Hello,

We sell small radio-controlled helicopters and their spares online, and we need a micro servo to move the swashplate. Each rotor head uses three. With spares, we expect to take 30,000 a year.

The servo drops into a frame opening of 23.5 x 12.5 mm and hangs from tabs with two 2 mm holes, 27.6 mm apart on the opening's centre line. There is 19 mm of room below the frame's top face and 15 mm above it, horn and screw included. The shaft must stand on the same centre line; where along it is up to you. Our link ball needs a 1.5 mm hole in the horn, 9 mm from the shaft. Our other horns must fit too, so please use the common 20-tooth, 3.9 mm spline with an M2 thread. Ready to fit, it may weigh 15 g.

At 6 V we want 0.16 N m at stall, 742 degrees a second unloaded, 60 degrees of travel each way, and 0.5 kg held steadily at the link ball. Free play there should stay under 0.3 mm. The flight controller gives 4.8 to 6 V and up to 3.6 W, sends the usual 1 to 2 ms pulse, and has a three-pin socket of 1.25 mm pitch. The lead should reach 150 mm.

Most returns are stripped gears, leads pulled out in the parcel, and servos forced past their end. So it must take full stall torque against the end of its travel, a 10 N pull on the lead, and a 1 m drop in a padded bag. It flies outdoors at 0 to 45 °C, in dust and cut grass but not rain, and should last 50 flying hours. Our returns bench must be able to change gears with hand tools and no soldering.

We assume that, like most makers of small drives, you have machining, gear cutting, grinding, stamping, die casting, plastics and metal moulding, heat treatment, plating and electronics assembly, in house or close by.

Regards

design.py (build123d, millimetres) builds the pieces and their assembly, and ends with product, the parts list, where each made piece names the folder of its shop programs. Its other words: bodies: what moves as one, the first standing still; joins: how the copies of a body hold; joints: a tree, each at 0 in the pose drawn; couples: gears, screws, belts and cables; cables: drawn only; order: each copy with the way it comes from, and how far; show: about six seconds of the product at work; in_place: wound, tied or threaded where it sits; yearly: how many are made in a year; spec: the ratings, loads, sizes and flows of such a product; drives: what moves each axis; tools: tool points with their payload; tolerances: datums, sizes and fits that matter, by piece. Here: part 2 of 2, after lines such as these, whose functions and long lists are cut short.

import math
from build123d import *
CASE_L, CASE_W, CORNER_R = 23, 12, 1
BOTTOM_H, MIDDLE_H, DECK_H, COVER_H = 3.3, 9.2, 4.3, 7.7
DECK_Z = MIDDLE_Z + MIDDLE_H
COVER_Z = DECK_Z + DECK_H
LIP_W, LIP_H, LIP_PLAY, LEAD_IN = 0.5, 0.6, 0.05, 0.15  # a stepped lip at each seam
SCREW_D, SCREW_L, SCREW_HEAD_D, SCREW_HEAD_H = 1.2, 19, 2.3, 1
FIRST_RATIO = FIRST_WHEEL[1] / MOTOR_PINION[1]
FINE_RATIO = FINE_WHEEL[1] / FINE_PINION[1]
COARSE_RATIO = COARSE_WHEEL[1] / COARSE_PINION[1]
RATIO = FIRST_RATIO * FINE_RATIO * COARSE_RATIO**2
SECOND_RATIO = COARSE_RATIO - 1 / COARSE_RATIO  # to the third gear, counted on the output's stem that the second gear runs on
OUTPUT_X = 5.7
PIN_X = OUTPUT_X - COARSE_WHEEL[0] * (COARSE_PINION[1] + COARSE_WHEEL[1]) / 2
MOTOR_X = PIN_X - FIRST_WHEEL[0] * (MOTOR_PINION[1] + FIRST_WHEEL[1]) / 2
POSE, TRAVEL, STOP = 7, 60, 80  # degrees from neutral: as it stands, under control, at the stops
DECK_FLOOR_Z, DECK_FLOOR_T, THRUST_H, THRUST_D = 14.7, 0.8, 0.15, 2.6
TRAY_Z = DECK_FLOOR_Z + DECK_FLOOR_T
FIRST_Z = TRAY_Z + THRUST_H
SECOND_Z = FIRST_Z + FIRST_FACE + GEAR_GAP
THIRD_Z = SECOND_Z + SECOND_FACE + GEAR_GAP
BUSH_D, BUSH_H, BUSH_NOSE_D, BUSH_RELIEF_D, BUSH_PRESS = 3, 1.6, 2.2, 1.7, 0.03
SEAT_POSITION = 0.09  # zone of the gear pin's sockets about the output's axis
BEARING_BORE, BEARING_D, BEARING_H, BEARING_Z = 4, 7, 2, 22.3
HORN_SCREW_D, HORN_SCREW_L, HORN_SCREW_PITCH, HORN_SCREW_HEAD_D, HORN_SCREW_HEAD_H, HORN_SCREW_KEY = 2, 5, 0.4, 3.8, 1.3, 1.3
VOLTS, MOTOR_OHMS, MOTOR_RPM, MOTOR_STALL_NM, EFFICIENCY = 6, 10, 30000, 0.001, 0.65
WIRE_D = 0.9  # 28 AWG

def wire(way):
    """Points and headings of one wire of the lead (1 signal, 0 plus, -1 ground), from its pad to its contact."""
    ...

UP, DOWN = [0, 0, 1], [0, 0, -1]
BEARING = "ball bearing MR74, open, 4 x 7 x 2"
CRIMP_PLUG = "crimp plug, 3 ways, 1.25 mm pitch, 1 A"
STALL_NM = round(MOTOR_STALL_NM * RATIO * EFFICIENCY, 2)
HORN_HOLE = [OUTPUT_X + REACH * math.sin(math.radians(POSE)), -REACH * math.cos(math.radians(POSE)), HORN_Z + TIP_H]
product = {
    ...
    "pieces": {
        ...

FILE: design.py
        "Bearing inner ring": {"bought": BEARING, "material": "steel", "finish": "steel", "grams": 0.08},
        "Bearing outer ring": {"bought": BEARING, "material": "steel", "finish": "steel", "grams": 0.15},
        "Gear pin": {"bought": "dowel pin 1 h6 x 10, hardened and ground", "material": "hardened steel", "finish": "steel", "grams": 0.06},
        "Case screw": {"bought": f"TAPPING {SCREW_D}x{SCREW_L}", "finish": "zinc steel"},
        "Horn screw": {"bought": "button head socket screw M2 x 5 with a locking patch", "material": "steel", "finish": "blackened steel", "grams": 0.17,
                       "threads": [{"male": True, "d": HORN_SCREW_D, "pitch": HORN_SCREW_PITCH, "from": [0, 0, 0], "to": [0, 0, -HORN_SCREW_L]}]},
        "Plug": {"bought": CRIMP_PLUG, "material": "PA6", "finish": "white plastic", "grams": 0.05},
        "Plug contact": {"bought": CRIMP_PLUG, "material": "phosphor bronze", "finish": "tin", "grams": 0.01},
        "Twist tie": {"bought": "twist tie, PVC-coated wire 1.3 mm", "material": "PVC", "finish": "black plastic", "grams": 0.15},
    },
    "bodies": {
        "case": ["Gear deck-1"],
        "output": ["Output gear-1", "Horn-1", "Horn screw-1", "Bearing inner ring-1", "Potentiometer shaft-1"],
        "third gear": ["Third pinion-1", "Third wheel-1"],
        "second gear": ["Second pinion-1", "Second wheel-1"],
        "first gear": ["First pinion-1", "First wheel-1"],
        "rotor": ["Motor rotor-1", "Motor pinion-1"],
    },
    "joins": [
        ["Gear pin-1", "Top cover-1", "press"],  # lightly: the floors of its two sockets keep it
        ["Motor pinion-1", "Motor rotor-1", "press"],  # with a drop of retaining compound
        ["First pinion-1", "First wheel-1", "press"],
        ["Second pinion-1", "Second wheel-1", "press"],
        ["Third pinion-1", "Third wheel-1", "press"],
        ["Output gear-1", "Potentiometer shaft-1", "press"],  # lightly, pushed on by its hub; the wiper's disc keeps it in its body
        ["Output bush-1", "Gear deck-1", "press"],  # on its knurl; its seat's floor and the second gear keep it along the axis
        ["Bearing outer ring-1", "Top cover-1", "press"],
        ["Motor-1", "Middle case-1", "glue"],
        ["Potentiometer-1", "Gear deck-1", "glue"],
        ["Control board-1", "Motor-1", "solder"],
        ["Control board-1", "Potentiometer-1", "solder"],
        ["Insulating pad-1", "Control board-1", "glue"],
        ["Foam pad-1", "Bottom cover-1", "glue"],
        ["Label-1", "Top cover-1", "glue"],
    ],
    "joints": [
        # The output's range is the controller's; its lug meets the stop ribs 20 degrees further each way.
        # A pull on the horn goes through the collar into the bearing, and a push through second pinion and bush into the deck
        {"name": "output", "type": "hinge", "on": "case", "moves": "output", "at": [OUTPUT_X, 0, BEARING_Z], "axis": UP, "range": [-TRAVEL - POSE, TRAVEL - POSE]},
        {"name": "third gear", "type": "hinge", "on": "case", "moves": "third gear", "at": [PIN_X, 0, THIRD_Z], "axis": UP},
        {"name": "second gear", "type": "hinge", "on": "output", "moves": "second gear", "at": [OUTPUT_X, 0, SECOND_Z], "axis": UP},
        {"name": "first gear", "type": "hinge", "on": "case", "moves": "first gear", "at": [PIN_X, 0, FIRST_Z], "axis": UP},
        {"name": "rotor", "type": "hinge", "on": "case", "moves": "rotor", "at": [MOTOR_X, 0, DECK_FLOOR_Z], "axis": UP},
    ],
    "couples": [
        # Teeth and bores run in grease, which is left out
        {"follows": "third gear", "drive": "output", "ratio": -COARSE_RATIO, "between": ["Third pinion-1", "Output gear-1"]},
        {"follows": "second gear", "drive": "third gear", "ratio": -SECOND_RATIO, "between": ["Second pinion-1", "Third wheel-1"]},
        {"follows": "first gear", "drive": "second gear", "ratio": -FINE_RATIO * COARSE_RATIO / SECOND_RATIO, "between": ["First pinion-1", "Second wheel-1"]},
        {"follows": "rotor", "drive": "first gear", "ratio": -FIRST_RATIO, "between": ["Motor pinion-1", "First wheel-1"]},
    ],
    "drives": [{"joint": "output", "by": ["Motor-1", "Motor rotor-1"], "rated": round(STALL_NM / 3, 3), "peak": STALL_NM, "speed": round(MOTOR_RPM * 6 / RATIO), "brake": False}],
    "tools": [{"on": "Horn-1", "at": HORN_HOLE, "payload_kg": 0.5}],
    # Supply: 4.8 to 6 V from the flight controller by the red and black wires, 10 mA at rest, 0.6 A at stall (plug and wires bear 1 A).
    # 3.3 V rail: regulator U2 on the board, 5 mA, for the controller U1 and the potentiometer.
    # Motor: MOSFET bridge Q1 to Q6 (1 A), its two terminals soldered into the board. The bridge shorts it to brake; there is no other brake.
    # Potentiometer: three legs soldered into the board, the wiper through 1 kohm and 100 nF to U1's converter.
    # Signal: orange wire, through 1 kohm to U1's RESET pin, programmed as an input, which times the pulse. There is no stop button: the drive stops with the supply.
    "cables": [{"d": WIRE_D, "finish": finish, "through": wire(way)} for way, finish in ((1, "#f08a24 plastic"), (0, "#d8202c plastic"), (-1, "black plastic"))],
    "order": [
        # It is built roof down, so that each gear finds its shaft in place
        {"put": ["Top cover-1"]},
        {"put": ["Bearing outer ring-1", "Bearing inner ring-1"], "from": DOWN, "travel": 10},
        {"put": ["Gear pin-1"], "from": DOWN, "travel": 10},
        {"put": ["Output gear-1"], "from": DOWN, "travel": 16},
        {"group": "third gear", "steps": [{"put": ["Third pinion-1"]}, {"put": ["Third wheel-1"], "from": DOWN, "travel": 3}]},
        {"put": ["@third gear"], "from": DOWN, "travel": 12},
        {"group": "second gear", "steps": [{"put": ["Second pinion-1"]}, {"put": ["Second wheel-1"], "from": DOWN, "travel": 3}]},
        {"put": ["@second gear"], "from": DOWN, "travel": 15},
        {"group": "first gear", "steps": [{"put": ["First pinion-1"]}, {"put": ["First wheel-1"], "from": DOWN, "travel": 3}]},
        {"put": ["@first gear"], "from": DOWN, "travel": 18},
        {"group": "deck", "steps": [{"put": ["Gear deck-1"]}, {"put": ["Output bush-1"], "from": UP, "travel": 5}]},
        {"put": ["@deck"], "from": DOWN, "travel": 23},
        {"put": ["Potentiometer-1", "Potentiometer shaft-1"], "from": DOWN, "travel": 26},
        {"put": ["Middle case-1"], "from": DOWN, "travel": 39},
        {"group": "motor", "steps": [{"put": ["Motor-1", "Motor rotor-1"]}, {"put": ["Motor pinion-1"], "from": UP, "travel": 4}]},
        {"put": ["@motor"], "from": DOWN, "travel": 55},
        {"put": ["Strain relief-1"], "from": DOWN, "travel": 56},  # it hangs on the board's lead and goes in with it
        {"group": "board", "steps": [{"put": ["Control board-1"]}, {"put": ["Insulating pad-1"], "from": UP, "travel": 3}]},
        {"put": ["@board"], "from": DOWN, "travel": 61},
        {"group": "bottom", "steps": [{"put": ["Bottom cover-1"]}, {"put": ["Foam pad-1"], "from": UP, "travel": 5}]},
        {"put": ["@bottom"], "from": DOWN, "travel": 67},
        {"put": [f"Case screw-{n}" for n in (1, 2, 3, 4)], "from": DOWN, "travel": 89},
        {"put": ["Horn-1"], "from": UP, "travel": 8},
        {"put": ["Horn screw-1"], "from": UP, "travel": 16},
        {"put": ["Label-1"], "from": UP, "travel": 7},
        {"put": ["Plug-1", "Plug contact-1", "Plug contact-2", "Plug contact-3"], "from": UP, "travel": 8},  # it comes crimped on the lead
        {"put": ["Twist tie-1"], "in_place": "wound"},
    ],
    "show": [
        {"move": {"output": -POSE}, "seconds": 0.5},
        {"move": {"output": TRAVEL - POSE}, "seconds": 1.2},
        {"move": {"output": -TRAVEL - POSE}, "seconds": 2},
        {"move": {"output": 20}, "seconds": 1},
        {"move": {"output": -30}, "seconds": 0.7},
        {"move": {"output": 0}, "seconds": 0.6},
    ],
    # The gears' centres: in deck and cover, one mould half forms both the output's seat and the gear pin's socket
    "tolerances": {
        "Gear deck": {"datums": [[0, CASE_W / 2 - LIP_W / 2, DECK_H], [OUTPUT_X, 0, TRAY_Z - BUSH_H / 2 - DECK_Z]],
                      "features": [{"at": [PIN_X, 0, DECK_FLOOR_Z - DECK_Z], "position": SEAT_POSITION}]},
        "Top cover": {"datums": [[0, CASE_W / 2 - LIP_W / 2, 0], [OUTPUT_X, 0, BEARING_Z + BEARING_H / 2 - COVER_Z]],
                      "features": [{"at": [PIN_X, 0, BEARING_Z - COVER_Z], "position": SEAT_POSITION}]},
    },
    "spec": {
        "grams": 11.5,
        "volts": VOLTS,
        "watts": VOLTS**2 / MOTOR_OHMS,
        "loads": [{"joint": "output", "newton_metres": STALL_NM}],
    },
}
